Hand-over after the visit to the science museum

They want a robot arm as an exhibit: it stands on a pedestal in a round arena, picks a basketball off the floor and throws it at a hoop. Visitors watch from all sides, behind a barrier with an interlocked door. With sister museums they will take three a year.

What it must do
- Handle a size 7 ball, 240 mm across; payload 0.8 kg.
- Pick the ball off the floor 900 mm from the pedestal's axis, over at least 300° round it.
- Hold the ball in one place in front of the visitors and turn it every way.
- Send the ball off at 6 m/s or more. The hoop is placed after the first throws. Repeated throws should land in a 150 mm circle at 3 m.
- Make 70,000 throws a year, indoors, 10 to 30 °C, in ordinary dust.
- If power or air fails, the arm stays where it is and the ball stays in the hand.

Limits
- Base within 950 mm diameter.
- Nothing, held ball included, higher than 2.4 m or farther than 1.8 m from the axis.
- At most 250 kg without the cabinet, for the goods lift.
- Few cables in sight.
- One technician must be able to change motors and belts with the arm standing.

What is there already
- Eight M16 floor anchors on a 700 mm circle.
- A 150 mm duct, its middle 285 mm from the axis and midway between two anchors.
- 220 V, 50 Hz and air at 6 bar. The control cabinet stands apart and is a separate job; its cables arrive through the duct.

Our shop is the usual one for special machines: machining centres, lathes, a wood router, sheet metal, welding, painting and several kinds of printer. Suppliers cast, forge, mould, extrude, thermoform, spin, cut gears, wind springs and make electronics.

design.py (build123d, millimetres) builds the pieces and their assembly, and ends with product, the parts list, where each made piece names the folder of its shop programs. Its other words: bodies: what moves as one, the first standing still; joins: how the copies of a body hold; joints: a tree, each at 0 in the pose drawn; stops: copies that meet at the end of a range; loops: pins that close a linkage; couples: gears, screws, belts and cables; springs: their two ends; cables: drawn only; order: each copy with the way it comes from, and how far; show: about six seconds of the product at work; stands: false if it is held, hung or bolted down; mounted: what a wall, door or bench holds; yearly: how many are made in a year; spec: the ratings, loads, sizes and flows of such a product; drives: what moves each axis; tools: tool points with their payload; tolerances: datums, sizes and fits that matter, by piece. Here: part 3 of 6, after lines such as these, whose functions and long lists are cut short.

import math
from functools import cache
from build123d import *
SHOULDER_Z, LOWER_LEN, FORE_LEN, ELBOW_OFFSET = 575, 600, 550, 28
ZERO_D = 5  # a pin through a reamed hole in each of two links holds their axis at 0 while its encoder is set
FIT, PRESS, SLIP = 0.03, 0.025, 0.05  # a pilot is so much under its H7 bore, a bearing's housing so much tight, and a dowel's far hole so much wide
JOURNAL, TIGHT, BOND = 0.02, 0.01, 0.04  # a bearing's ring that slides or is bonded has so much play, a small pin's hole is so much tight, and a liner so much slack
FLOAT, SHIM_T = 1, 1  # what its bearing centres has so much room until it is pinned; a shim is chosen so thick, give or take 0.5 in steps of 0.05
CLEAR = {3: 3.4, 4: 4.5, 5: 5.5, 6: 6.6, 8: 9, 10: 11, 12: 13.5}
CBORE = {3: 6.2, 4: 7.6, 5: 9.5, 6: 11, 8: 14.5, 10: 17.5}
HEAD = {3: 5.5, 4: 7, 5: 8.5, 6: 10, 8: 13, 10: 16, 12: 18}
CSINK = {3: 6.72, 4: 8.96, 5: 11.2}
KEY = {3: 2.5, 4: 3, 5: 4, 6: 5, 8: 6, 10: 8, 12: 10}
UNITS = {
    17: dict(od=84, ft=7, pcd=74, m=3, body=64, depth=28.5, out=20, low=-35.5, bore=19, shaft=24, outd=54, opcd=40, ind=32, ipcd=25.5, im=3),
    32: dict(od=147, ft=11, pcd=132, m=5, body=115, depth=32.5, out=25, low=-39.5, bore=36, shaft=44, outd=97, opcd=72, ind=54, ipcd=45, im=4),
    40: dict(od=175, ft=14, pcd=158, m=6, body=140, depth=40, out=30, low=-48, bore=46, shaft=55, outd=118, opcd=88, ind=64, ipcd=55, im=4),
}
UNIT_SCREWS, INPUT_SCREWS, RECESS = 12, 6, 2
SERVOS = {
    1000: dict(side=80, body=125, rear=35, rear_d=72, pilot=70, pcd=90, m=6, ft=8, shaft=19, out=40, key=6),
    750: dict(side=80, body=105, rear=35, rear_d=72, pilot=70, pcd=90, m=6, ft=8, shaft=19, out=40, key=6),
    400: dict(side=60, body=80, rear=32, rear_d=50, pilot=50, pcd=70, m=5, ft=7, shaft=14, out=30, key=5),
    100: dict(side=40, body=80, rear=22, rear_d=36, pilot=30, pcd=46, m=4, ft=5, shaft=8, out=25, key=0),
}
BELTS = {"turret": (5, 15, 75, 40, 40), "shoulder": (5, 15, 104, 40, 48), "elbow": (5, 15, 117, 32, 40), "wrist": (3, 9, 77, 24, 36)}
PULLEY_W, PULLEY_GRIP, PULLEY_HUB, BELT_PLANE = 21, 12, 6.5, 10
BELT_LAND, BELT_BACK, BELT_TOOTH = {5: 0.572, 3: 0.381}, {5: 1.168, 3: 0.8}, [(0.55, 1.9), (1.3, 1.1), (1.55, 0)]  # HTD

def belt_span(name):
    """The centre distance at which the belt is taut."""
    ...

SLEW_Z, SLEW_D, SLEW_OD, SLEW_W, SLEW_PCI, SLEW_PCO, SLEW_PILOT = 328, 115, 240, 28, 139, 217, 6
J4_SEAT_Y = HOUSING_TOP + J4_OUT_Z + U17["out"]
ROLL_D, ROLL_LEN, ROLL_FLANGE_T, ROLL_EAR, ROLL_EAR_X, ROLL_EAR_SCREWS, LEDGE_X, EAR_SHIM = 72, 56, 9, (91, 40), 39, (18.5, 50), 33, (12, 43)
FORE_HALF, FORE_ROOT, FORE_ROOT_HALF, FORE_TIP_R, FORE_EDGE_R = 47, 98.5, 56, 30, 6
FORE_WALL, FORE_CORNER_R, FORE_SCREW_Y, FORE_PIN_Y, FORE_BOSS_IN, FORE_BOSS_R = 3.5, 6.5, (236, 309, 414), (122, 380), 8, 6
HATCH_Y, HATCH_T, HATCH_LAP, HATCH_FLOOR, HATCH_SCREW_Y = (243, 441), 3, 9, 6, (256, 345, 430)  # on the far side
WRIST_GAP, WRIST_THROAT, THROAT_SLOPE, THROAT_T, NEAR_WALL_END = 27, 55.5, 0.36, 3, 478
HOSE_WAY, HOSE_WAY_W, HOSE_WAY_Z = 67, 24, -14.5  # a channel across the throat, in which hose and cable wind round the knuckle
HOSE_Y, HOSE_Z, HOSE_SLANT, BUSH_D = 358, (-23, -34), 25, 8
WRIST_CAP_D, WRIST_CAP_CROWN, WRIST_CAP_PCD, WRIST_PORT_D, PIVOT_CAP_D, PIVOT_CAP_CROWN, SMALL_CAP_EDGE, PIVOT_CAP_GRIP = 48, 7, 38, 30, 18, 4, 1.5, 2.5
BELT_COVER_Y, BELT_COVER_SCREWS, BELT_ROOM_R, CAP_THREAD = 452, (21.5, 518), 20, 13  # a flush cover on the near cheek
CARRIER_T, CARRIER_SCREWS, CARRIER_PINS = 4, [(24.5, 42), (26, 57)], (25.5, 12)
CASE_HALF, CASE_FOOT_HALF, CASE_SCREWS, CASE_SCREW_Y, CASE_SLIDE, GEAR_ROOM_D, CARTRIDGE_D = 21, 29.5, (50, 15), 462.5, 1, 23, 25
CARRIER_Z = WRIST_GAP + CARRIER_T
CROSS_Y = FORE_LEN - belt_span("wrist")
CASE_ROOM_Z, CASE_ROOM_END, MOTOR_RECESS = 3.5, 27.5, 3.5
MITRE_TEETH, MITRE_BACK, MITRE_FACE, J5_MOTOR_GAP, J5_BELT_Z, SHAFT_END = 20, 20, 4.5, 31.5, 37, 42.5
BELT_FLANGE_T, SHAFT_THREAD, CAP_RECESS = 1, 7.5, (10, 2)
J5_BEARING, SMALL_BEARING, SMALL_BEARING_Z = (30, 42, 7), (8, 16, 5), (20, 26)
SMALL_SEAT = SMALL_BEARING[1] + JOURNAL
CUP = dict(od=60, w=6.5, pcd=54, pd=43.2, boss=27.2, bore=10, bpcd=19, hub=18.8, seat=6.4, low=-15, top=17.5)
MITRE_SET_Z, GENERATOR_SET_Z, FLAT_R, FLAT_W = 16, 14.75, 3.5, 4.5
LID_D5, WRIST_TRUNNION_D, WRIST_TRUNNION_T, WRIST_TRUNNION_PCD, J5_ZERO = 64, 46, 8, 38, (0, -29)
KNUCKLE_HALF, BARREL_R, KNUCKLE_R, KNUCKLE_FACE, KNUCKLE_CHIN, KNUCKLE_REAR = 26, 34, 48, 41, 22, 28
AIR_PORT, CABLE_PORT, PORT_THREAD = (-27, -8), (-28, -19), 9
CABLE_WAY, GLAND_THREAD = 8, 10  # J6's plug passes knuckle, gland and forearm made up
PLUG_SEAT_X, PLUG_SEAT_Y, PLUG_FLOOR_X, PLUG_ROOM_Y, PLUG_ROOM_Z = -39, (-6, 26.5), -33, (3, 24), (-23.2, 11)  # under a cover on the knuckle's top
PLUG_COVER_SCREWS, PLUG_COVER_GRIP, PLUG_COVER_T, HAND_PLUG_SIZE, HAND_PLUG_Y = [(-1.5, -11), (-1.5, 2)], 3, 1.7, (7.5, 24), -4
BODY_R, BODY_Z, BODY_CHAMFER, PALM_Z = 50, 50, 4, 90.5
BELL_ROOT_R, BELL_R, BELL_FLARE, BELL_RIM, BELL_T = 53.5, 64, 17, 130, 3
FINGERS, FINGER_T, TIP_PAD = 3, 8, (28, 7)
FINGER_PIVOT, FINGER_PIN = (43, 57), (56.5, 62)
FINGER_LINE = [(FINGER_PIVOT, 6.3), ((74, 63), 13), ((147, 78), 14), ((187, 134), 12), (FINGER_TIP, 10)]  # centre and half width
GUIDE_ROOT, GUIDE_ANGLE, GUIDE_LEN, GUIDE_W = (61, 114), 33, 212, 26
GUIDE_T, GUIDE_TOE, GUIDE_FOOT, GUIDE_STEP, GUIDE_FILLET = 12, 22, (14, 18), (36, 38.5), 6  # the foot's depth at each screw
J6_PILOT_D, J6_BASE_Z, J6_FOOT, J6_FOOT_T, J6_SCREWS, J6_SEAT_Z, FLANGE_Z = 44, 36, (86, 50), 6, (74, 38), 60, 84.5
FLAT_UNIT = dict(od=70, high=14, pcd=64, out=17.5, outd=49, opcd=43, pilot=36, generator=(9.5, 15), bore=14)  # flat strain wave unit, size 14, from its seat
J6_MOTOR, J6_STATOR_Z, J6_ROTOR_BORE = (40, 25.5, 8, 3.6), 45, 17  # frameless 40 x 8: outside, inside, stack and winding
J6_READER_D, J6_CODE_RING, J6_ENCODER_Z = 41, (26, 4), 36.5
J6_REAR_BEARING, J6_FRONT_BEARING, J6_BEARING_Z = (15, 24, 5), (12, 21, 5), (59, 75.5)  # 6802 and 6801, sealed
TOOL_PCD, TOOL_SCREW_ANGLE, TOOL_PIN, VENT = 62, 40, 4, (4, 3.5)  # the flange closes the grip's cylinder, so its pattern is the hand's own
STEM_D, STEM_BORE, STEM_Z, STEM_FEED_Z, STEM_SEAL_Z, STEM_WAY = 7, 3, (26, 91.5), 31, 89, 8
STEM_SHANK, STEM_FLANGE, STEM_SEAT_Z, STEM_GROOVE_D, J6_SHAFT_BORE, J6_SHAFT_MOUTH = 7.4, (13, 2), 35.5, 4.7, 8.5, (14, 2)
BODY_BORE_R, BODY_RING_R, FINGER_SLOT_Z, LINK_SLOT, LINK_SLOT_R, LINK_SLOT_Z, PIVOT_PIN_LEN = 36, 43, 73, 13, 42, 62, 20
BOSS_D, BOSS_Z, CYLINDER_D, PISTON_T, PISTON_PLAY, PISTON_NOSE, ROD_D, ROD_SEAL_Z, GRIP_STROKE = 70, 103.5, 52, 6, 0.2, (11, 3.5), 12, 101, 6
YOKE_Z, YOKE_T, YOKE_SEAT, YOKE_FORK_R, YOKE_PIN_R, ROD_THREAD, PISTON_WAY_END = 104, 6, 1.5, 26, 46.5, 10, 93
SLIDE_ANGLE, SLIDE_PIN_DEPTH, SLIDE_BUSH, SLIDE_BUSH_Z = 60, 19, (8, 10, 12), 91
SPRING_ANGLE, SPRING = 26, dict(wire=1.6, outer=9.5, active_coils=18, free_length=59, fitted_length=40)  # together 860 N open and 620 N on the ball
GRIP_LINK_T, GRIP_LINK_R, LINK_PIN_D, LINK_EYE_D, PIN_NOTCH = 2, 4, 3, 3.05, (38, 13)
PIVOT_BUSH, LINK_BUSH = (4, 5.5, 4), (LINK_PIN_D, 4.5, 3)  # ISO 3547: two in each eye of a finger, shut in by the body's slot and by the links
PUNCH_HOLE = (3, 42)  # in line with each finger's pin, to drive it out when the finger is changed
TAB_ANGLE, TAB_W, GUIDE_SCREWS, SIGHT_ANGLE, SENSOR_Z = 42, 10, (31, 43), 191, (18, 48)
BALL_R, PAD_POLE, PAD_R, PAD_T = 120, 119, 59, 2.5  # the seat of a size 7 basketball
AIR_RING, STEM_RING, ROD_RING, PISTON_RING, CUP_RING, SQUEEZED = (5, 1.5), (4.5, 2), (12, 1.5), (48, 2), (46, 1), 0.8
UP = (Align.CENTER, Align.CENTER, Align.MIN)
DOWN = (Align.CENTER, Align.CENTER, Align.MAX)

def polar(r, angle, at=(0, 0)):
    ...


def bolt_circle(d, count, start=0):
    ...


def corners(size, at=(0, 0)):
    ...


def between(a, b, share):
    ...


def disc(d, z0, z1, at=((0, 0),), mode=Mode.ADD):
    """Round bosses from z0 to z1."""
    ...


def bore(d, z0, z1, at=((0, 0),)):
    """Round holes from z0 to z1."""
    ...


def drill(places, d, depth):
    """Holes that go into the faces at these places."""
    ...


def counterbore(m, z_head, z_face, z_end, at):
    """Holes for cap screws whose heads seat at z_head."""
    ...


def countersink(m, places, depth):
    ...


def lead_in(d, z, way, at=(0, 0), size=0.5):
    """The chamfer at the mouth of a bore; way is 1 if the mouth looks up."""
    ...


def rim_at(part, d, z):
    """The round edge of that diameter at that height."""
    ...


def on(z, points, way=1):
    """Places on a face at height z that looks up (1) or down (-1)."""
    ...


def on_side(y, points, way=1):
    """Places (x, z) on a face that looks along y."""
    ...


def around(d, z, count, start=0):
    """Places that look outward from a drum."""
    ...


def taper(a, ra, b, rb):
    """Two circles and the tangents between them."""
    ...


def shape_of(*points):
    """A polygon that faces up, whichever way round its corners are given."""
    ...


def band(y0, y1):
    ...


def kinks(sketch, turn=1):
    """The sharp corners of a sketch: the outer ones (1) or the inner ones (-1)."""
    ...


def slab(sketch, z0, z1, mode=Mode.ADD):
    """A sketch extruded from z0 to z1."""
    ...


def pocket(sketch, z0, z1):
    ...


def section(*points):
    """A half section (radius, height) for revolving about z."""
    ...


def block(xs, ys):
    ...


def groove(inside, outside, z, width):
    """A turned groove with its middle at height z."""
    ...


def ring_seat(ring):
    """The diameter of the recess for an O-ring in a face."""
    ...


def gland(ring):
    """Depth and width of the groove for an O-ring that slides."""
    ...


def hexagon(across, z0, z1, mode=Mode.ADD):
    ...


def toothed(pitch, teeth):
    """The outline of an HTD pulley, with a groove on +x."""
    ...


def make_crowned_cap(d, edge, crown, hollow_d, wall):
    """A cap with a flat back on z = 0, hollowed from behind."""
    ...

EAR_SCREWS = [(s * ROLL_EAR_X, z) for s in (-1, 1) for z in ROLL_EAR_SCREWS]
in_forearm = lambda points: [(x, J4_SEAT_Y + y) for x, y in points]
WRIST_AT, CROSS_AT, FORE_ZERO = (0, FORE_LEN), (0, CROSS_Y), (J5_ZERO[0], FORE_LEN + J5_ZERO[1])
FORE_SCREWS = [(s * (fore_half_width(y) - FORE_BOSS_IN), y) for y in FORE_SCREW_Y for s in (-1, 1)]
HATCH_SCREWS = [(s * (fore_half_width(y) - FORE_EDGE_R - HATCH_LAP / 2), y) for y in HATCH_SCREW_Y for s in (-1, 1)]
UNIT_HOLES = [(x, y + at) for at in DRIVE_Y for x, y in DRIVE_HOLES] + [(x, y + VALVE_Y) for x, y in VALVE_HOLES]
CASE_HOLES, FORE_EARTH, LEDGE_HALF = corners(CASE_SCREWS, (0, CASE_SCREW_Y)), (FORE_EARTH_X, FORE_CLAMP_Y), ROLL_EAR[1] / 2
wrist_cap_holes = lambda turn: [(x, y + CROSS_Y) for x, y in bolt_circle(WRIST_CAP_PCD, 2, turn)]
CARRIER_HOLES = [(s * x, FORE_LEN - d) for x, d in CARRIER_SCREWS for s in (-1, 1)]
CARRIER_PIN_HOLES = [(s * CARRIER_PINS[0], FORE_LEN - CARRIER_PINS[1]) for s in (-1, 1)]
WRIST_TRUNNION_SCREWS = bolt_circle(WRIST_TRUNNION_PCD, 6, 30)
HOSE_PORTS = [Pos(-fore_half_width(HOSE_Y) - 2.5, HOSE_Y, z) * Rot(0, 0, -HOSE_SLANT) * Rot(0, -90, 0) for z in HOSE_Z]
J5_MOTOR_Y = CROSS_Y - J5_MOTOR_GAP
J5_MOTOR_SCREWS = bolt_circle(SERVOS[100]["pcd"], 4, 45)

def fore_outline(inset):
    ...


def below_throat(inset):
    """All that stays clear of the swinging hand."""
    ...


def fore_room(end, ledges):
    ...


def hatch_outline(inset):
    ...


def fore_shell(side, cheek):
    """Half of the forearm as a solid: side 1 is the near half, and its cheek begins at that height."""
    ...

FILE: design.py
def hose_way():
    with BuildSketch(Plane.YZ, mode=Mode.PRIVATE) as channel:
        with Locations((FORE_LEN - HOSE_WAY, HOSE_WAY_Z)):
            RectangleRounded(34, HOSE_WAY_W, 10.2, align=(Align.MIN, Align.CENTER))
    return channel.sketch


def make_far_forearm():
    ledge = -LEDGE_HALF - SHIM_T
    with BuildPart() as half:
        add(fore_shell(-1, WRIST_GAP))
        bore(WRIST_PORT_D, HATCH_FLOOR + 0.5 - FORE_HALF, -FORE_HALF, [CROSS_AT])
        pocket(fore_room(FORE_LEN - HOSE_WAY - THROAT_T, False), 0, ledge)
        pocket(fore_room(FORE_LEN - HOSE_WAY - THROAT_T, True), ledge, HATCH_FLOOR - FORE_HALF)
        pocket(fore_room(J4_SEAT_Y + ROLL_LEN + 16, True), HATCH_FLOOR - FORE_HALF, FORE_WALL - FORE_HALF)
        pocket(hatch_outline(HATCH_LAP), HATCH_FLOOR - FORE_HALF, -FORE_HALF)
        extrude(hose_way(), amount=FORE_ROOT_HALF, both=True, mode=Mode.SUBTRACT)
        bore(WRIST_TRUNNION_D, -WRIST_GAP - WRIST_TRUNNION_T - SHIM_T, -WRIST_GAP, [WRIST_AT])
        lead_in(WRIST_TRUNNION_D, -WRIST_GAP, 1, WRIST_AT)
        counterbore(4, 4.5 - FORE_HALF, -FORE_HALF, -WRIST_GAP, [(x, y + FORE_LEN) for x, y in WRIST_TRUNNION_SCREWS])
        counterbore(4, 7 - FORE_HALF, -FORE_HALF, 0, FORE_SCREWS)
        counterbore(6, 7 - FORE_HALF, -FORE_HALF, 0, in_forearm(EAR_SCREWS))
        bore(3, -FORE_HALF, 9 - FORE_HALF, HATCH_SCREWS)
        bore(3, -FORE_HALF, CAP_THREAD - FORE_HALF, wrist_cap_holes(90))
        bore(CLEAR[4], -FORE_HALF, HATCH_FLOOR - FORE_HALF, CASE_HOLES)  # a key goes through to tension the wrist's belt
        bore(ZERO_D, -FORE_HALF, -WRIST_GAP, [FORE_ZERO])
        drill(HOSE_PORTS, BUSH_D, 3 * FORE_WALL + 2)
    return half.part


def make_forearm_hatch():
    """Carries the three drives, whose heat it takes, and the grip's valve; the board lies behind it"""
    with BuildPart() as hatch:
        slab(hatch_outline(0), 0, HATCH_T)
        bore(CLEAR[3], 0, HATCH_T, HATCH_SCREWS + UNIT_HOLES)
    return hatch.part


def make_wrist_cap():
    """Shuts a service port: the near one shows the belt, the far one the gear case's grease plug."""
    with BuildPart() as cap:
        add(make_crowned_cap(WRIST_CAP_D, SMALL_CAP_EDGE, WRIST_CAP_CROWN, 0, 0))
        disc(WRIST_PORT_D - 0.2, -3, 0)
        chamfer(rim_at(cap.part, WRIST_PORT_D - 0.2, -3), 0.4)
        bore(CAP_RECESS[0], -3, CAP_RECESS[1] - 3)  # over the belt flange's screw
        counterbore(3, SMALL_CAP_EDGE, WRIST_CAP_CROWN, 0, bolt_circle(WRIST_CAP_PCD, 2))
    return cap.part


def make_pivot_cap():
    with BuildPart() as cap:
        add(make_crowned_cap(PIVOT_CAP_D, SMALL_CAP_EDGE, PIVOT_CAP_CROWN, 0, 0))
        counterbore(3, PIVOT_CAP_GRIP, PIVOT_CAP_CROWN, 0, [(0, 0)])
    return cap.part


# ---------------------------------------------------------------- wrist

CUP_SCREWS, FLEX_SCREWS = bolt_circle(CUP["pcd"], 12, 15), bolt_circle(CUP["bpcd"], 6)
BEARING_IN = KNUCKLE_HALF - J5_BEARING[2]
J6_HOLES = corners(J6_SCREWS)
SIGHT_AT, CABLE_MOUTH = polar(BODY_RING_R, SIGHT_ANGLE), (CABLE_PORT[0], -CABLE_PORT[1])
GREASE_AT = (0, CROSS_Y - 11)
pulley_flange = lambda teeth: round(teeth * BELTS["wrist"][0] / math.pi + 3.5, 1)
AIR_CROSSING = Rot(-90, 0, 0) * around(2 * KNUCKLE_R, STEM_FEED_Z, 1, math.degrees(math.atan2(-AIR_PORT[1], AIR_PORT[0])))[0]
on_top = lambda x, points: [Pos(x, y, z) * Rot(0, -90, 0) for y, z in points]


def small_bearing_seats(z0, at=(0, 0)):
    """For two sealed 688 bearings, one from each side."""
    bore(SMALL_SEAT, z0, SMALL_BEARING_Z[0] + SMALL_BEARING[2], [at])
    bore(SMALL_SEAT, SMALL_BEARING_Z[1], CARRIER_Z, [at])
    bore(SMALL_BEARING[1] - 2, z0, CARRIER_Z, [at])


def make_wrist_carrier():
    """Holds the wrist's input shaft and the knuckle's near bearing."""
    with BuildSketch() as plate:
        add(fore_outline(0))
        add(below_throat(-CASE_SLIDE - 0.5), mode=Mode.SUBTRACT)
        fillet(kinks(plate, -1), 6.5)
    with BuildPart() as carrier:
        slab(plate.sketch, WRIST_GAP, CARRIER_Z)
        disc(J5_BEARING[0] + 3, KNUCKLE_HALF, WRIST_GAP, [WRIST_AT])
        disc(J5_BEARING[0] - JOURNAL, BEARING_IN, KNUCKLE_HALF, [WRIST_AT])
        chamfer(rim_at(carrier.part, J5_BEARING[0] - JOURNAL, BEARING_IN), 0.4)
        small_bearing_seats(BEARING_IN, WRIST_AT)
        countersink(4, on(WRIST_GAP, CARRIER_HOLES, -1), CARRIER_T)
        bore(4 + SLIP, WRIST_GAP, CARRIER_Z, CARRIER_PIN_HOLES)
    return carrier.part


def case_outline(half, corner):
    """The gear case with the two wings that close the forearm's throat."""
    with BuildSketch(mode=Mode.PRIVATE) as outline:
        add(fore_outline(0))
        add(band(NEAR_WALL_END + CASE_SLIDE + 0.5, FORE_LEN), mode=Mode.INTERSECT)
        add(block((-half, half), (J5_MOTOR_Y, FORE_LEN)))
        add(below_throat(0), mode=Mode.INTERSECT)
        fillet(kinks(outline, -1), corner)
    return outline.sketch


def make_gear_case():
    """The mitre pair runs in grease, shut in by the motor and the bearing cartridge. The case slides in its slots to tension the wrist's belt"""
    mouth = on_side(J5_MOTOR_Y, [(0, 0)], -1)
    with BuildPart() as case:
        slab(block((-CASE_HALF, CASE_HALF), (J5_MOTOR_Y, NEAR_WALL_END + 0.5)), -CASE_HALF, 0.2)
        slab(case_outline(CASE_HALF, 5.2), 0.2, WRIST_GAP)
        slab(case_outline(CASE_FOOT_HALF, 2.2), WRIST_GAP, CARRIER_Z)
        with BuildSketch() as slots:
            with Locations(*CASE_HOLES):
                SlotCenterToCenter(2 * CASE_SLIDE, CLEAR[4], rotation=90)
        pocket(slots.sketch, WRIST_GAP, CARRIER_Z)
        bore(CARTRIDGE_D, SMALL_BEARING_Z[0], CARRIER_Z, [CROSS_AT])
        bore(GEAR_ROOM_D - 0.5, CASE_ROOM_Z, CARRIER_Z, [CROSS_AT])
        drill(mouth, SERVOS[100]["pilot"], MOTOR_RECESS)
        drill(mouth, GEAR_ROOM_D, CASE_ROOM_END)
        drill(on_side(J5_MOTOR_Y, J5_MOTOR_SCREWS, -1), 4, 10)
        bore(4, -CASE_HALF, 0, [GREASE_AT])
    return case.part


def make_bearing_cartridge():
    """Goes into the gear case with the cross shaft, its gear and its pulley"""
    with BuildPart() as cartridge:
        disc(CARTRIDGE_D - BOND, SMALL_BEARING_Z[0], CARRIER_Z)
        chamfer(rim_at(cartridge.part, CARTRIDGE_D - BOND, SMALL_BEARING_Z[0]), 0.3)
        small_bearing_seats(SMALL_BEARING_Z[0])
    return cartridge.part


def shaft_flats(*heights, width=FLAT_W):
    """Flats for the set screws."""
    with Locations(*[(FLAT_R, 0, z) for z in heights]):
        Box(2, 8, width, align=(Align.MIN, Align.CENTER, Align.CENTER), mode=Mode.SUBTRACT)


def make_wrist_shaft():
    with BuildPart() as shaft:
        disc(SMALL_BEARING[0] - 0.01, 4, SHAFT_END)
        chamfer(shaft.edges().filter_by(GeomType.CIRCLE), 0.4)
        disc(10.5, CUP["top"], SMALL_BEARING_Z[0])
        shaft_flats(GENERATOR_SET_Z, J5_BELT_Z)
    return shaft.part


def make_cross_shaft():
    with BuildPart() as shaft:
        disc(SMALL_BEARING[0] - 0.01, 8, SHAFT_END)
        chamfer(shaft.edges().filter_by(GeomType.CIRCLE), 0.4)
        shaft_flats(MITRE_SET_Z, J5_BELT_Z)
        bore(3, SHAFT_END - SHAFT_THREAD, SHAFT_END)
    return shaft.part


def make_belt_flange():
    """The cross pulley's outer flange, screwed on when the belt is in place"""
    with BuildPart() as flange:
        disc(pulley_flange(BELTS["wrist"][3]), 0, BELT_FLANGE_T)
        bore(CLEAR[3], 0, BELT_FLANGE_T)
    return flange.part


def make_pivot_shim():
    """Lies behind the trunnion, and is chosen so that the knuckle's bearings have 0.05 of end play when the forearm is shut"""
    with BuildPart() as shim:
        disc(WRIST_TRUNNION_D - 0.4, 0, SHIM_T)
        bore(CLEAR[4], 0, SHIM_T, WRIST_TRUNNION_SCREWS)
    return shim.part


def make_wrist_trunnion():
    """Holds the flexspline still and carries the knuckle's far bearing."""
    back = -WRIST_GAP - WRIST_TRUNNION_T
    with BuildPart() as trunnion:
        disc(WRIST_TRUNNION_D - FIT, back, -WRIST_GAP)
        disc(J5_BEARING[0] + 3, -WRIST_GAP, -KNUCKLE_HALF)
        disc(J5_BEARING[0] - JOURNAL, -KNUCKLE_HALF, CUP["low"])
        disc(CUP["bore"] - FIT, CUP["low"], CUP["low"] + 2.5)
        chamfer(rim_at(trunnion.part, WRIST_TRUNNION_D - FIT, back) + rim_at(trunnion.part, J5_BEARING[0] - JOURNAL, CUP["low"]) + rim_at(trunnion.part, CUP["bore"] - FIT, CUP["low"] + 2.5), 0.4)
        bore(5, CUP["low"] - 10, CUP["low"], FLEX_SCREWS)
        bore(4, back, -WRIST_GAP, WRIST_TRUNNION_SCREWS)
    return trunnion.part


def knuckle_outline():
    chin = (KNUCKLE_R + 1, KNUCKLE_CHIN)
    tangent = math.degrees(math.atan2(chin[1], chin[0]) - math.acos(BARREL_R / math.hypot(*chin)))
    with BuildSketch(mode=Mode.PRIVATE) as outline:
        add(shape_of((chin[0], KNUCKLE_FACE), chin, polar(BARREL_R, tangent), (0, -KNUCKLE_REAR), (-36, -KNUCKLE_REAR), (-chin[0], -10), (-chin[0], KNUCKLE_FACE)))
        Circle(BARREL_R)
        fillet(kinks(outline, -1), 6.5)
    return outline.sketch


def plug_room(z0, z1):
    with BuildSketch(Plane.YZ, mode=Mode.PRIVATE) as room:
        add(block(PLUG_ROOM_Y, (z0, z1)))
        fillet(room.vertices(), 3.2)
    return room.sketch


def cable_well():
    """Opens the cable's drilling to the ball sensor's lead."""
    return plug_room(PLUG_ROOM_Z[0], 2 * CABLE_PORT[1] - PLUG_ROOM_Z[0])


def make_knuckle():
    """Its gear runs in grease between two sealed bearings, with an O-ring on each face of the circular spline."""
    lid_seat = CUP["seat"] + CUP["w"]
    with BuildPart() as knuckle:
        slab(knuckle_outline(), -KNUCKLE_HALF, KNUCKLE_HALF)
        with Locations(Rot(90, 0, 0)):
            Cylinder(KNUCKLE_R, 4 * KNUCKLE_FACE, mode=Mode.INTERSECT)
        bore(LID_D5, lid_seat - 0.5, KNUCKLE_HALF)
        bore(CUP["od"], CUP["seat"], lid_seat)
        bore(CUP["pd"] + 2.8, CUP["low"] - 1.5, CUP["seat"])
        bore(ring_seat(CUP_RING), CUP["seat"] - SQUEEZED * CUP_RING[1], CUP["seat"])
        bore(J5_BEARING[1] - 4, -BEARING_IN, 0)
        bore(J5_BEARING[1] - PRESS, -KNUCKLE_HALF, -BEARING_IN)
        lead_in(LID_D5, KNUCKLE_HALF, 1, size=0.4)
        lead_in(J5_BEARING[1] - PRESS, -KNUCKLE_HALF, -1, size=0.4)
        bore(3, CUP["seat"] - 10, CUP["seat"], CUP_SCREWS)
        bore(ZERO_D, -KNUCKLE_HALF, 8 - KNUCKLE_HALF, [J5_ZERO])
        drill(on_side(KNUCKLE_FACE, [(0, 0)]), J6_PILOT_D, KNUCKLE_FACE - STEM_SEAT_Z)
        drill(on_side(KNUCKLE_FACE, [(0, 0)]), STEM_D, KNUCKLE_FACE - STEM_Z[0] + 0.6)
        drill(on_side(KNUCKLE_FACE, J6_HOLES), 4, 12)
        drill(on_side(KNUCKLE_FACE, [AIR_PORT]), 5.2, KNUCKLE_FACE)
        drill(on_side(-KNUCKLE_REAR, [AIR_PORT], -1), 4.2, KNUCKLE_REAR)
        drill(on_side(KNUCKLE_FACE, [AIR_PORT]), ring_seat(AIR_RING), SQUEEZED * AIR_RING[1])  # an O-ring under the J6 housing shuts this end
        drill(on_side(KNUCKLE_FACE, [CABLE_PORT]), CABLE_WAY, KNUCKLE_FACE + KNUCKLE_REAR)  # J6's plug lies in it, in line with its cable
        drill(on_side(-KNUCKLE_REAR, [AIR_PORT], -1), 5, PORT_THREAD)
        drill(on_side(-KNUCKLE_REAR, [CABLE_PORT], -1), GLAND_THREAD, PORT_THREAD)
        drill([AIR_CROSSING], 4.2, KNUCKLE_R - 2)  # from the air's drilling to the stem
        drill([AIR_CROSSING], 5, PORT_THREAD)
        pocket(block((-KNUCKLE_R - 1, PLUG_SEAT_X), PLUG_SEAT_Y), -KNUCKLE_HALF, KNUCKLE_HALF)
        extrude(Pos(PLUG_FLOOR_X, 0) * plug_room(*PLUG_ROOM_Z), amount=KNUCKLE_R, dir=(-1, 0, 0), mode=Mode.SUBTRACT)
        extrude(Pos(CABLE_PORT[0], 0) * cable_well(), amount=KNUCKLE_R, dir=(-1, 0, 0), mode=Mode.SUBTRACT)
        drill(on_top(PLUG_SEAT_X, PLUG_COVER_SCREWS), 3, 7.5)
        drill(on_side(KNUCKLE_FACE, [(SIGHT_AT[0], -SIGHT_AT[1])]), 5, KNUCKLE_FACE - PLUG_SEAT_Y[1])  # M5 x 0.5 for the ball sensor
    return knuckle.part


def make_plug_cover():
    """Fills out the knuckle's top over the ball sensor and its lead"""
    with BuildPart() as room:
        slab(block((-KNUCKLE_R, PLUG_SEAT_X), (PLUG_ROOM_Y[0], KNUCKLE_FACE)), PLUG_ROOM_Z[0] + 2, PLUG_ROOM_Z[1] + 1)
        with Locations(Rot(90, 0, 0)):
            Cylinder(KNUCKLE_R - PLUG_COVER_T, 4 * KNUCKLE_FACE, mode=Mode.INTERSECT)
    with BuildPart() as cover:
        slab(block((-KNUCKLE_R - 1, PLUG_SEAT_X), (PLUG_SEAT_Y[0] + 0.3, PLUG_SEAT_Y[1] - 0.3)), -KNUCKLE_HALF, KNUCKLE_HALF)
        with Locations(Rot(90, 0, 0)):
            Cylinder(KNUCKLE_R, 4 * KNUCKLE_FACE, mode=Mode.INTERSECT)
        add(room.part, mode=Mode.SUBTRACT)
        drill(on_top(-KNUCKLE_R, PLUG_COVER_SCREWS), CBORE[3], KNUCKLE_R + PLUG_SEAT_X - PLUG_COVER_GRIP)
        drill(on_top(-KNUCKLE_R, PLUG_COVER_SCREWS), CLEAR[3], KNUCKLE_R)
    return cover.part


def make_knuckle_lid():
    seat = CUP["seat"] + CUP["w"]
    with BuildPart() as lid:
        disc(LID_D5 - FIT, seat, KNUCKLE_HALF)
        bore(CUP["pd"] + 2.8, seat, seat + 2)
        bore(ring_seat(CUP_RING), seat, seat + SQUEEZED * CUP_RING[1])
        bore(J5_BEARING[1] - 4, seat, BEARING_IN)
        bore(J5_BEARING[1] - PRESS, BEARING_IN, KNUCKLE_HALF)
        lead_in(J5_BEARING[1] - PRESS, KNUCKLE_HALF, 1, size=0.4)
        counterbore(3, KNUCKLE_HALF - 6.5, KNUCKLE_HALF, seat, CUP_SCREWS)
    return lid.part


# ---------------------------------------------------------------- hand roll axis

FINGER_ANGLES = [360 * k / FINGERS for k in range(FINGERS)]
beside_fingers = lambda r, angle: [polar(r, a + s * angle) for a in FINGER_ANGLES for s in (-1, 1)]

TOOL_SCREWS, TOOL_PIN_AT = beside_fingers(TOOL_PCD / 2, TOOL_SCREW_ANGLE), polar(TOOL_PCD / 2, FINGER_ANGLES[1])
J6_UNIT_HOLES, J6_OUTPUT_HOLES = bolt_circle(FLAT_UNIT["pcd"], 8), bolt_circle(FLAT_UNIT["opcd"], 8, 22.5)
J6_HEAD_Z, J6_OUT_Z, J6_OUT_HEAD_Z, J6_STACK_END = KNUCKLE_FACE + 3, J6_SEAT_Z + FLAT_UNIT["out"], FLANGE_Z - 3.3, J6_STATOR_Z + J6_MOTOR[2]
STEM_FEED = around(STEM_D, STEM_FEED_Z, 1)


def make_j6_housing():
    """Holds encoder, stator and rear bearing, and seats the reducer. Its foot is narrow enough to pass between the forearm's cheeks."""
    shoulder, seat = KNUCKLE_FACE + J6_FOOT_T, J6_REAR_BEARING[1] - TIGHT
    nose = J6_BEARING_Z[0] + J6_REAR_BEARING[2]
    with BuildPart() as housing:
        with BuildSketch() as foot:
            RectangleRounded(*J6_FOOT, 6)
            add(taper(SIGHT_AT, 3.3, (-J6_FOOT[0], SIGHT_AT[1]), 3.3), mode=Mode.SUBTRACT)  # round the ball sensor
        slab(foot.sketch, KNUCKLE_FACE, shoulder)
        disc(J6_PILOT_D - FIT, J6_BASE_Z, KNUCKLE_FACE)
        disc(FLAT_UNIT["od"], shoulder, J6_SEAT_Z)
        disc(FLAT_UNIT["pilot"] - FIT, J6_SEAT_Z, J6_SEAT_Z + RECESS)
        disc(seat + 5, J6_SEAT_Z, nose)
        chamfer(rim_at(housing.part, J6_PILOT_D - FIT, J6_BASE_Z) + rim_at(housing.part, FLAT_UNIT["pilot"] - FIT, J6_SEAT_Z + RECESS), 0.4)
        bore(J6_READER_D + BOND, J6_BASE_Z, J6_ENCODER_Z + J6_CODE_RING[1])
        bore(J6_MOTOR[0] + BOND, J6_BASE_Z, J6_STACK_END)
        bore(J6_MOTOR[0] - 2.5, J6_BASE_Z, J6_STACK_END + 4.5)
        bore(seat - 2.5, J6_BASE_Z, nose)
        bore(seat, J6_BEARING_Z[0], nose)
        lead_in(seat, nose, 1, size=0.3)
        pocket(taper((0, 0), 3.3, CABLE_MOUTH, 3.3), J6_BASE_Z, J6_STATOR_Z - 0.5)  # the leads' way to the knuckle
        bore(3, J6_SEAT_Z - 9, J6_SEAT_Z, J6_UNIT_HOLES)
        counterbore(4, J6_HEAD_Z, shoulder, KNUCKLE_FACE, J6_HOLES)
    return housing.part


def make_j6_shaft():
    """Carries code ring, rotor and wave generator round the air stem."""
    generator, end = [J6_SEAT_Z + z for z in FLAT_UNIT["generator"]], J6_BEARING_Z[1] + J6_FRONT_BEARING[2]
    with BuildPart() as shaft:
        disc(J6_ROTOR_BORE - FIT, J6_ENCODER_Z, J6_BEARING_Z[0])
        disc(J6_ROTOR_BORE + 2, J6_STACK_END + 1, J6_STACK_END + 4)
        disc(J6_REAR_BEARING[0] - JOURNAL, J6_BEARING_Z[0], generator[0])
        disc(FLAT_UNIT["bore"] + PRESS, *generator)
        disc(J6_FRONT_BEARING[0] - JOURNAL, generator[1], end)
        chamfer(rim_at(shaft.part, J6_ROTOR_BORE - FIT, J6_ENCODER_Z) + rim_at(shaft.part, J6_FRONT_BEARING[0] - JOURNAL, end), 0.4)
        bore(J6_SHAFT_BORE, J6_ENCODER_Z, end)
        bore(J6_SHAFT_MOUTH[0], J6_ENCODER_Z, J6_ENCODER_Z + J6_SHAFT_MOUTH[1])  # round the stem's flange
    return shaft.part


def flange_vents():
    with BuildSketch(mode=Mode.PRIVATE) as vents:
        with PolarLocations(FLAT_UNIT["od"] / 2 - 7, 2):
            SlotOverall(26, VENT[0])
    return vents.sketch


def make_j6_flange():
    """Carries the hand and the shaft's front bearing; its two grooves vent the back of the grip's piston."""
    seat, low = J6_FRONT_BEARING[1] - TIGHT, J6_BEARING_Z[1]
    with BuildPart() as flange:
        disc(FLAT_UNIT["od"] - FIT, J6_OUT_Z, FLANGE_Z)
        disc(FLAT_UNIT["pilot"] - FIT, low, J6_OUT_Z)
        chamfer(rim_at(flange.part, FLAT_UNIT["od"] - FIT, FLANGE_Z) + rim_at(flange.part, FLAT_UNIT["pilot"] - FIT, low), 0.4)
        bore(seat, low, low + J6_FRONT_BEARING[2])
        bore(J6_FRONT_BEARING[1] - 2.5, low, FLANGE_Z)
        lead_in(seat, low, -1, size=0.3)
        pocket(flange_vents(), FLANGE_Z - VENT[1], FLANGE_Z)
        counterbore(3, J6_OUT_HEAD_Z, FLANGE_Z, J6_OUT_Z, J6_OUTPUT_HOLES)
        bore(4, J6_OUT_Z, FLANGE_Z, TOOL_SCREWS)
        bore(TOOL_PIN - TIGHT, J6_OUT_Z, FLANGE_Z, [TOOL_PIN_AT])
    return flange.part


def make_air_stem():
    """Pressed dry into the knuckle up to its flange, which stands it square; it leads the air through J6's hollow shaft, and the piston turns and slides on the O-ring at its tip."""
    with BuildPart() as stem:
        disc(STEM_D + PRESS, STEM_Z[0], STEM_SEAT_Z)
        disc(STEM_FLANGE[0], STEM_SEAT_Z, STEM_SEAT_Z + STEM_FLANGE[1])
        disc(STEM_SHANK, STEM_SEAT_Z, STEM_Z[1])
        chamfer(rim_at(stem.part, STEM_D + PRESS, STEM_Z[0]) + rim_at(stem.part, STEM_SHANK, STEM_Z[1]), 0.4)
        groove(STEM_GROOVE_D, STEM_WAY, STEM_SEAL_Z, gland(STEM_RING)[1])
        groove(STEM_GROOVE_D, STEM_WAY, STEM_FEED_Z, STEM_BORE)
        bore(STEM_BORE, *STEM_Z)
        drill(STEM_FEED, 2.5, STEM_D)
    return stem.part


# ---------------------------------------------------------------- hand

THIRDS = [Rot(0, 0, a) for a in FINGER_ANGLES]
UPRIGHT = Rot(90, 0, 0)  # stands a plate drawn as (radius, height) in the hand
PAD_SCREWS, GUIDE_HOLES = bolt_circle(2 * BODY_RING_R, FINGERS, TAB_ANGLE), [(-r, 0) for r in GUIDE_SCREWS]
SPRINGS, SLIDE_PINS = beside_fingers(BODY_RING_R, SPRING_ANGLE), [polar(BODY_RING_R, s * SLIDE_ANGLE) for s in (-1, 1)]
SPRING_Z, PISTON_TOP, ROD_END = YOKE_Z - SPRING["fitted_length"], FLANGE_Z + PISTON_T, YOKE_Z + YOKE_SEAT
YOKE_PIN = (YOKE_PIN_R, YOKE_Z + YOKE_T / 2)
across_thirds = lambda at, y: [third * on_side(y, [at])[0] for third in THIRDS]
LINK_SPAN = math.dist(FINGER_PIN, YOKE_PIN)
GUIDE_FOOT_HOLES = [on_side(BOSS_Z + deep, [(r, GUIDE_T / 2)])[0] for r, deep in zip(GUIDE_SCREWS, GUIDE_FOOT)]
PAD_HEAD_Z, PIN_HOLE_DEPTH, ROD_FEED = PALM_Z + 29, PIN_NOTCH[1] + PIVOT_PIN_LEN / 2 + 3.5, around(ROD_D, PISTON_TOP + 1.5, 1)


def make_body_blank():
    """The hand's body as turned: it reaches down over J6, and its boss is the grip's cylinder."""
    ceiling, (depth, width) = PISTON_TOP + GRIP_STROKE, gland(ROD_RING)
    with BuildPart(mode=Mode.PRIVATE) as body:
        disc(2 * BODY_R, BODY_Z, PALM_Z)
        chamfer(rim_at(body.part, 2 * BODY_R, BODY_Z), BODY_CHAMFER)
        disc(BOSS_D, PALM_Z, BOSS_Z)
        bore(2 * BODY_BORE_R, BODY_Z, FLANGE_Z - RECESS)
        bore(FLAT_UNIT["od"], BODY_Z, FLANGE_Z)
        bore(CYLINDER_D, FLANGE_Z, ceiling)
        with Locations((0, 0, FLANGE_Z)):  # leads the piston's O-ring in
            Cone(CYLINDER_D / 2 + 0.5, CYLINDER_D / 2, 1.4, align=UP, mode=Mode.SUBTRACT)
        bore(CYLINDER_D - 6, ceiling, ceiling + 0.5)  # the air gets behind the piston at the end of its stroke
        bore(ROD_D + 6, ceiling, ceiling + 2.5)
        bore(ROD_D + PISTON_PLAY, ceiling, BOSS_Z)
        groove(ROD_D, ROD_D + 2 * depth, ROD_SEAL_Z, width)
    return body.part


def finger_slots():
    with BuildSketch(mode=Mode.PRIVATE) as slots:
        with PolarLocations(BODY_RING_R, FINGERS):
            Rectangle(30, FINGER_T + 0.5)
    return slots.sketch


def pin_notches():
    """A square face for the drill, and the way in for each finger's pin"""
    with BuildSketch(mode=Mode.PRIVATE) as notches:
        with PolarLocations(0, FINGERS), Locations(PIN_NOTCH):
            RectangleRounded(18, 26, 2.7, align=(Align.MIN, Align.MIN))
    return notches.sketch


def link_slots():
    with BuildSketch(mode=Mode.PRIVATE) as slots:
        with PolarLocations(LINK_SLOT_R + 10, FINGERS):
            RectangleRounded(20, LINK_SLOT, 4.2)
    return slots.sketch


def boss_outline():
    """The cylinder with the pad for the ball guide's foot."""
    with BuildSketch(mode=Mode.PRIVATE) as boss:
        Circle(BOSS_D / 2)
        add(block((-GUIDE_SCREWS[1] - 5, 0), (0.5 - GUIDE_T / 2, GUIDE_T / 2 - 0.5)))
        fillet(kinks(boss, -1), 4.2)
    return boss.sketch


def make_hand_body():
    with BuildPart() as body:
        add(make_body_blank())
        slab(boss_outline() - Face(Wire.make_circle(TOOL_PCD / 2)), PALM_Z, BOSS_Z)
        pocket(finger_slots(), BODY_Z, FINGER_SLOT_Z)
        pocket(link_slots(), LINK_SLOT_Z, PALM_Z)
        pocket(pin_notches(), BODY_Z, FINGER_PIVOT[1] + 4)
        drill(across_thirds(FINGER_PIVOT, PIN_NOTCH[1]), 4 - TIGHT, PIN_HOLE_DEPTH)
        drill(across_thirds(FINGER_PIVOT, PIN_NOTCH[1]), *PUNCH_HOLE)
        bore(CLEAR[4], FLANGE_Z, BOSS_Z, TOOL_SCREWS)
        bore(TOOL_PIN + SLIP, FLANGE_Z, FLANGE_Z + 6, [TOOL_PIN_AT])
        bore(SPRING["outer"] + 0.7, SPRING_Z, PALM_Z, SPRINGS)
        bore(SLIDE_BUSH[0], PALM_Z - SLIDE_PIN_DEPTH, PALM_Z, SLIDE_PINS)
        bore(4, BOSS_Z - 13, BOSS_Z, GUIDE_HOLES)
        bore(3, PALM_Z - 9, PALM_Z, PAD_SCREWS)
        bore(CLEAR[4], BODY_Z, PALM_Z, [SIGHT_AT])  # the knuckle's sensor sees the ball through it at J6's zero, the throwing position
    return body.part


def make_grip_piston():
    """Air comes up its middle and out above its head, and draws the yoke back against the springs"""
    (depth, width), nose = gland(PISTON_RING), FLANGE_Z - PISTON_NOSE[1]
    with BuildPart() as piston:
        disc(CYLINDER_D - PISTON_PLAY, FLANGE_Z, PISTON_TOP)
        disc(PISTON_NOSE[0], nose, FLANGE_Z)
        disc(ROD_D, PISTON_TOP, ROD_END)
        chamfer(rim_at(piston.part, ROD_D, ROD_END), 0.6)
        groove(CYLINDER_D - 2 * depth, CYLINDER_D, FLANGE_Z + PISTON_T / 2, width)
        bore(STEM_WAY, nose, PISTON_WAY_END)
        lead_in(STEM_WAY, nose, -1)
        drill(ROD_FEED, 2.5, ROD_D)
        bore(5, ROD_END - ROD_THREAD, ROD_END)
    return piston.part


def make_grip_spring():
    with BuildPart() as spring:
        disc(SPRING["outer"], 0, SPRING["fitted_length"])
        bore(SPRING["outer"] - 2 * SPRING["wire"], 0, SPRING["fitted_length"])
    return spring.part


def make_bell_blank():
    """The palm cup as turned."""
    floor, waist, inner = PALM_Z + BELL_T, PALM_Z + BELL_FLARE, BODY_RING_R - TAB_W / 2
    with BuildPart(mode=Mode.PRIVATE) as bell:
        with BuildSketch(Plane.XZ) as wall:
            add(shape_of((inner, PALM_Z), (BELL_ROOT_R, PALM_Z), (BELL_ROOT_R, floor + 1), (BELL_R, waist), (BELL_R, BELL_RIM), (BELL_R - BELL_T, BELL_RIM),
                         (BELL_R - BELL_T, waist + 1.2), (BELL_ROOT_R - BELL_T, floor + 2.2), (BELL_ROOT_R - BELL_T, floor), (inner, floor)))
            for corner, radius in (((BELL_R, waist), 20), ((BELL_R - BELL_T, waist + 1.2), 17), ((BELL_ROOT_R, floor + 1), 8), ((BELL_R, BELL_RIM), 2.4)):
                fillet(wall.vertices().sort_by_distance((*corner, 0))[0], radius)
        revolve(axis=Axis.Z)
    return bell.part


def cup_window():
    """All of the floor but three tabs, so that the cup goes on over the finished linkage."""
    with BuildSketch(mode=Mode.PRIVATE) as window:
        Circle(BODY_R)
        with PolarLocations(BODY_R, FINGERS):  # for the links
            Rectangle(12, LINK_SLOT + 1)
        with PolarLocations(BODY_RING_R, FINGERS, TAB_ANGLE):
            Rectangle(20, TAB_W, mode=Mode.SUBTRACT)
        fillet(kinks(window), 3.2)
    return window.sketch


def guide_slot():
    half = GUIDE_T / 2 + 0.3
    return block((-BELL_R - 10, -BODY_RING_R), (-half, half))


def make_palm_cup():
    with BuildPart() as cup:
        add(make_bell_blank())
        pocket(cup_window(), PALM_Z, BELL_RIM)
        pocket(guide_slot(), BOSS_Z - 0.5, BELL_RIM)
        bore(CLEAR[3], PALM_Z, PALM_Z + BELL_T, PAD_SCREWS)
    return cup.part


def make_palm_pad():
    """Its three posts stand on the cup's tabs; with it off, a driver reaches the screws that hold the hand."""
    rise = lambda r: math.sqrt(r**2 - PAD_R**2)
    centre = PAD_POLE + BALL_R
    with BuildPart() as pad:
        disc(9, PALM_Z + BELL_T, PAD_POLE + 6.3, PAD_SCREWS)
        with BuildSketch(Plane.XZ):
            with BuildLine():
                RadiusArc((PAD_R, centre - rise(BALL_R)), (0, PAD_POLE), BALL_R)
                Line((0, PAD_POLE), (0, PAD_POLE - PAD_T))
                RadiusArc((PAD_R, centre - rise(BALL_R + PAD_T)), (0, PAD_POLE - PAD_T), BALL_R + PAD_T)
                Line((PAD_R, centre - rise(BALL_R + PAD_T)), (PAD_R, centre - rise(BALL_R)))
            make_face()
        revolve(axis=Axis.Z)
        counterbore(3, PAD_HEAD_Z, centre, PALM_Z, PAD_SCREWS)
        bore(CLEAR[5], PAD_POLE, centre, [SIGHT_AT])  # the ball sensor looks through
        bore(HEAD[4] + 1, PAD_POLE - PAD_T, centre, GUIDE_HOLES)  # round the heads of the guide's screws
    return pad.part


def make_grip_yoke():
    """Runs on two pins in long bushes, which take the tilt when the ball leans on one finger"""
    high, bush_top = YOKE_Z + YOKE_T, SLIDE_BUSH_Z + 2 * SLIDE_BUSH[2]
    with BuildPart() as yoke:
        with BuildSketch() as outline:
            with PolarLocations((YOKE_PIN_R + 4) / 2, FINGERS):
                Rectangle(YOKE_PIN_R + 4, FINGER_T)
            for angle in FINGER_ANGLES:
                fork = polar(YOKE_FORK_R, angle)
                add(taper((0, 0), 12, fork, 7.5))
                for s in (-1, 1):
                    add(taper(fork, 7, polar(BODY_RING_R, angle + s * SPRING_ANGLE), 5.5))
            for at in SLIDE_PINS:
                add(taper((0, 0), 6.5, at, 6.5))
            fillet(kinks(outline, -1), 3.2)
        slab(outline.sketch, YOKE_Z, high)
        disc(13, SLIDE_BUSH_Z, bush_top, SLIDE_PINS)
        disc(SPRING["outer"] - 2 * SPRING["wire"] - 0.5, YOKE_Z - 3, YOKE_Z, SPRINGS)
        bore(SLIDE_BUSH[1], SLIDE_BUSH_Z, bush_top, SLIDE_PINS)
        bore(ROD_D + SLIP, YOKE_Z, ROD_END)
        countersink(5, on(high, [(0, 0)]), YOKE_T)
        drill(across_thirds(YOKE_PIN, FINGER_T / 2), LINK_EYE_D, FINGER_T)
    return yoke.part


def make_grip_link():
    with BuildPart() as link:
        with BuildSketch():
            with Locations((LINK_SPAN / 2, 0)):
                SlotCenterToCenter(LINK_SPAN, 2 * GRIP_LINK_R)
        extrude(amount=GRIP_LINK_T)
        bore(LINK_PIN_D - PRESS, 0, GRIP_LINK_T, [(0, 0), (LINK_SPAN, 0)])
    return link.part


def make_finger():
    points = [p for p, _ in FINGER_LINE]
    with BuildPart() as finger:
        with BuildSketch():
            for a, b in zip(FINGER_LINE, FINGER_LINE[1:]):
                add(taper(*a, *b))
            for a, b, start, end, half in zip(points[1:], points[2:], (0.05, 0.24, 0.15), (0.8, 0.76, 0.76), (5, 4.5, 4)):
                add(taper(between(a, b, start), half, between(a, b, end), half), mode=Mode.SUBTRACT)
        extrude(amount=FINGER_T)
        bore(PIVOT_BUSH[1], 0, FINGER_T, [FINGER_PIVOT])
        bore(LINK_BUSH[1], 0, FINGER_T, [FINGER_PIN])
        bore(CLEAR[4], 0, FINGER_T, points[-1:])
    return finger.part


def make_ball_guide():
    """The ball rolls out along its edge at the end of a throw. Its foot fills the room under the palm, and bears 400 N on the tip either way."""
    floor, toe, heel = BOSS_Z, *[BOSS_Z + deep for deep in GUIDE_FOOT]
    along = lambda d, side=0: polar(side * GUIDE_W / 2, GUIDE_ANGLE + 90, polar(d, GUIDE_ANGLE, GUIDE_ROOT))
    edge_at = lambda z, side: along((z - along(0, side)[1]) / math.sin(math.radians(GUIDE_ANGLE)), side)
    with BuildPart() as guide:
        with BuildSketch() as outline:
            add(shape_of((GUIDE_TOE, floor), edge_at(floor, -1), along(GUIDE_LEN, -1), along(GUIDE_LEN, 1), edge_at(heel, 1), (GUIDE_STEP[1], heel), (GUIDE_STEP[0], toe), (GUIDE_TOE, toe)))
            for corner, radius in ((edge_at(heel, 1), GUIDE_FILLET), ((GUIDE_STEP[0], toe), 2)):
                fillet(outline.vertices().sort_by_distance((*corner, 0))[0], radius)
            with Locations(along(GUIDE_LEN)):
                Circle(GUIDE_W / 2)
            for start, end in ((14, 56), (74, 156), (174, GUIDE_LEN - 2)):
                add(taper(along(start), 5, along(end), 5), mode=Mode.SUBTRACT)
        extrude(amount=GUIDE_T)
        drill(GUIDE_FOOT_HOLES, CLEAR[4], GUIDE_FOOT[1])
    return guide.part


# ---------------------------------------------------------------- bought parts

SET_SCREW_Z = -(PULLEY_W + PULLEY_HUB) / 2
PAD_RECESS, ELBOW_MOUTH, LUG_T, LUG_LEN, LOCK_WASHER_T = 4, (15, 0, 11), 0.8, 16, 0.7
key_top = lambda servo: servo["shaft"] / 2 + 0.4 * servo["key"]
radial = lambda r, z: Pos(r, 0, z) * Rot(0, 90, 0)


def shank(m, length):
    tip = min(0.6, 0.12 * m)
    return (0, -length), (m / 2 - tip, -length), (m / 2, tip - length)


@cache
def make_fastener(designation):
    """A standard screw, nut or pin by its designation, such as ISO4762 M5x20."""
    standard, size = designation.split()
    m, *rest = [int(n) for n in size.lstrip("M").split("x")]
    length = rest[0] if rest else 0
    with BuildPart() as part:
        if standard == "ISO4762":
            revolve(section(*shank(m, length), (m / 2, 0), (HEAD[m] / 2, 0), (HEAD[m] / 2, 0.9 * m), (HEAD[m] / 2 - 0.1 * m, m), (0, m)), Axis.Z)
            hexagon(KEY[m], 0.45 * m, m, Mode.SUBTRACT)
        elif standard == "ISO7380":
            revolve(section(*shank(m, length), (m / 2, 0), (0.95 * m, 0), (0.95 * m, 0.55 * m), (0, 0.55 * m)), Axis.Z)
            fillet(rim_at(part.part, 1.9 * m, 0.55 * m), 0.47 * m)
            hexagon(0.6 * m, 0.22 * m, m, Mode.SUBTRACT)
        elif standard == "ISO10642":
            revolve(section(*shank(m, length), (m / 2, (m - CSINK[m]) / 2), (CSINK[m] / 2, 0), (0, 0)), Axis.Z)
            hexagon(0.6 * m, -0.44 * m, 0, Mode.SUBTRACT)
        elif standard == "ISO4026":
            revolve(section(*shank(m, length), (m / 2, 0), (0, 0)), Axis.Z)
            hexagon(m / 2, -0.39 * length, 0, Mode.SUBTRACT)
        elif standard in ("ISO2338", "ISO8734"):
            disc(m, 0, length)
            chamfer(part.edges().filter_by(GeomType.CIRCLE), 0.1 * m)
        elif standard == "ISO10511":
            hexagon(HEAD[m], 0, 0.8 * m)
            disc(1.6 * m, 0.8 * m, 1.25 * m)
            bore(m, 0, 1.25 * m)
        elif standard == "CLINCH":
            disc(7.9, 0, 2)
            disc(5.4, -0.9, 0)
            bore(m, -0.9, 2)
    return part.part


@cache
def make_ring(inside, outside, width):
    with BuildPart() as ring:
        disc(outside, 0, width)
        bore(inside, 0, width)
        chamfer(ring.edges().filter_by(GeomType.CIRCLE), 0.3)
    return ring.part


def make_inner_ring(d, outside, width):
    return make_ring(d, d + (outside - d) * 0.325, width)


def make_outer_ring(d, outside, width):
    return make_ring(d + (outside - d) * 0.325 + 0.4, outside, width)


def make_slew_outer():
    with BuildPart() as ring:
        add(make_ring((SLEW_PCI + SLEW_PCO) / 2 + 0.4, SLEW_OD, SLEW_W))
        bore(14, SLEW_W - 8.6, SLEW_W, bolt_circle(SLEW_PCO, 12, 15))
        bore(CLEAR[8], 0, SLEW_W, bolt_circle(SLEW_PCO, 12, 15))
    return ring.part


def make_slew_inner():
    with BuildPart() as ring:
        add(make_ring(SLEW_D, (SLEW_PCI + SLEW_PCO) / 2 - 0.4, SLEW_W))
        bore(8, 0, SLEW_W, bolt_circle(SLEW_PCI, 12))
    return ring.part


@cache
def make_unit_housing(size):
    """A hollow strain wave unit: its flange seats on z = 0 and its output looks up."""
    unit = UNITS[size]
    with BuildPart() as housing:
        disc(unit["body"] - FIT, -unit["depth"], unit["out"] - 3)
        chamfer(housing.edges().filter_by(GeomType.CIRCLE), 0.8)
        disc(unit["od"], 0, unit["ft"])
        bore(CLEAR[unit["m"]], 0, unit["ft"], bolt_circle(unit["pcd"], UNIT_SCREWS))
        bore(unit["outd"] + 0.9, 2, unit["out"])
        bore(unit["shaft"] + 0.9, -unit["depth"], 2)
    return housing.part


@cache
def make_unit_output(size):
    unit = UNITS[size]
    with BuildPart() as output:
        disc(unit["outd"] - FIT, 2.3, unit["out"])
        chamfer(output.edges().filter_by(GeomType.CIRCLE), 0.5)
        bore(unit["m"], unit["out"] - 1.5 * unit["m"], unit["out"], bolt_circle(unit["opcd"], UNIT_SCREWS))
        bore(unit["shaft"] + 0.9, 0, unit["out"])
    return output.part


@cache
def make_unit_input(size):
    unit = UNITS[size]
    with BuildPart() as shaft:
        disc(unit["shaft"], unit["low"], unit["out"] + 1)
        disc(unit["ind"] - FIT, unit["low"], -unit["depth"] - 0.4)
        chamfer(rim_at(shaft.part, unit["ind"] - FIT, unit["low"]), 0.3)
        bore(unit["im"], unit["low"], unit["low"] + 4.5, bolt_circle(unit["ipcd"], INPUT_SCREWS))
        bore(unit["bore"], unit["low"], unit["out"] + 1)
    return shaft.part


def servo_lead(watts):
    """Where the cable leaves the encoder's cap."""
    servo = SERVOS[watts]
    return Pos(-servo["side"] / 2 - 2, 0, -servo["body"] - servo["rear"] / 4) * Rot(0, -90, 0)


def make_servo(watts):
    servo = SERVOS[watts]
    with BuildPart() as case:
        with BuildSketch() as outline:
            RectangleRounded(servo["side"], servo["side"], servo["side"] / 16)
        slab(outline.sketch, -servo["ft"], 0)
        with BuildSketch() as frame:
            add(outline.sketch)
            with PolarLocations(servo["pcd"] / 2 + 10, 4, 45):  # flutes for the screws
                SlotCenterToCenter(20, HEAD[servo["m"]] + 2, mode=Mode.SUBTRACT)
        slab(frame.sketch, -servo["body"], -servo["ft"])
        disc(servo["rear_d"], -servo["body"] - servo["rear"], -servo["body"])
        disc(servo["pilot"] - FIT, 0, 3)
        with Locations(servo_lead(watts)):
            Cylinder(servo["rear"] / 4.5, 12, align=DOWN)
        bore(CLEAR[servo["m"]], -servo["ft"], 0, bolt_circle(servo["pcd"], 4, 45))
        bore(servo["shaft"] + 0.1, -30, 3)
    return case.part


def make_servo_shaft(watts):
    servo = SERVOS[watts]
    with BuildPart() as shaft:
        disc(servo["shaft"] - 0.01, -29.9, servo["out"])
        if servo["key"]:
            with Locations((0, 0, 7)):
                Box(key_top(servo), servo["key"] - 0.01, servo["out"] - 9, align=(Align.MIN, Align.CENTER, Align.MIN))
        else:
            shaft_flats(servo["out"] - 8, width=16)
    return shaft.part


@cache
def make_motor_pulley(teeth, watts):
    """HTD 5M with flanges, keyway and a set screw over the key; the belt runs at z = 0."""
    servo, half = SERVOS[watts], PULLEY_W / 2
    with BuildPart() as pulley:
        slab(toothed(5, teeth), -half, half)
        for side in (-1, 1):
            disc(teeth * 5 / math.pi + 5, side * half, side * (half - 1.5))
        disc(2 * key_top(servo) + 14, -half - PULLEY_HUB, -half)
        bore(servo["shaft"], -PULLEY_W, half)
        Box(key_top(servo) + 0.2, servo["key"], 2 * PULLEY_W, align=(Align.MIN, Align.CENTER, Align.CENTER), mode=Mode.SUBTRACT)
        drill([radial(key_top(servo) + 8, SET_SCREW_Z)], 4, 8)
    return pulley.part


def make_wrist_pulley(teeth, flanged):
    """HTD 3M, with an inner flange or none; its nose bears on a bearing's inner ring."""
    low, radius = CARRIER_Z - J5_BELT_Z, teeth * 3 / math.pi / 2
    with BuildPart() as pulley:
        slab(toothed(3, teeth), low + 0.5, SHAFT_END - J5_BELT_Z - 0.3)
        disc(10.5, low, low + 0.5)
        if flanged:
            disc(pulley_flange(teeth), low + 0.5, low + 1.2)
        bore(SMALL_BEARING[0], low, -low)
        drill([radial(radius, 0)], 4, radius)
    return pulley.part


def make_belt(name):
    """The driven pulley is at the origin and the motor's pulley on +x."""
    pitch, width, teeth, n2, n1 = BELTS[name]
    span, r1, r2 = belt_span(name), n1 * pitch / math.tau, n2 * pitch / math.tau
    leave = math.degrees(math.acos((r1 - r2) / span))
    wrap, run = r1 * math.radians(180 - leave), span * math.sin(math.radians(leave))

    def along(s, h):
        """The point s along the pitch line from -x, and h outside it."""
        if abs(s) > teeth * pitch / 2:
            s -= math.copysign(teeth * pitch, s)
        if abs(s) < wrap:
            x, y = polar(r1 + h, 180 - math.degrees(abs(s) / r1))
        elif abs(s) < wrap + run:
            x, y = between(polar(r1 + h, leave), polar(r2 + h, leave, (span, 0)), (abs(s) - wrap) / run)
        else:
            x, y = polar(r2 + h, leave - math.degrees((abs(s) - wrap - run) / r2), (span, 0))
        return x, y if s >= 0 else -y

    flank = [(u * pitch / 5, -BELT_LAND[pitch] - depth * pitch / 5) for u, depth in BELT_TOOTH]
    tooth = [(-u, h) for u, h in flank[::-1]] + flank
    with BuildPart() as belt:
        slab(taper((0, 0), r1 + BELT_BACK[pitch], (span, 0), r2 + BELT_BACK[pitch]), -width / 2, width / 2)
        pocket(shape_of(*[along(k * pitch + u, h) for k in range(teeth) for u, h in tooth]), -width, width)
    return belt.part
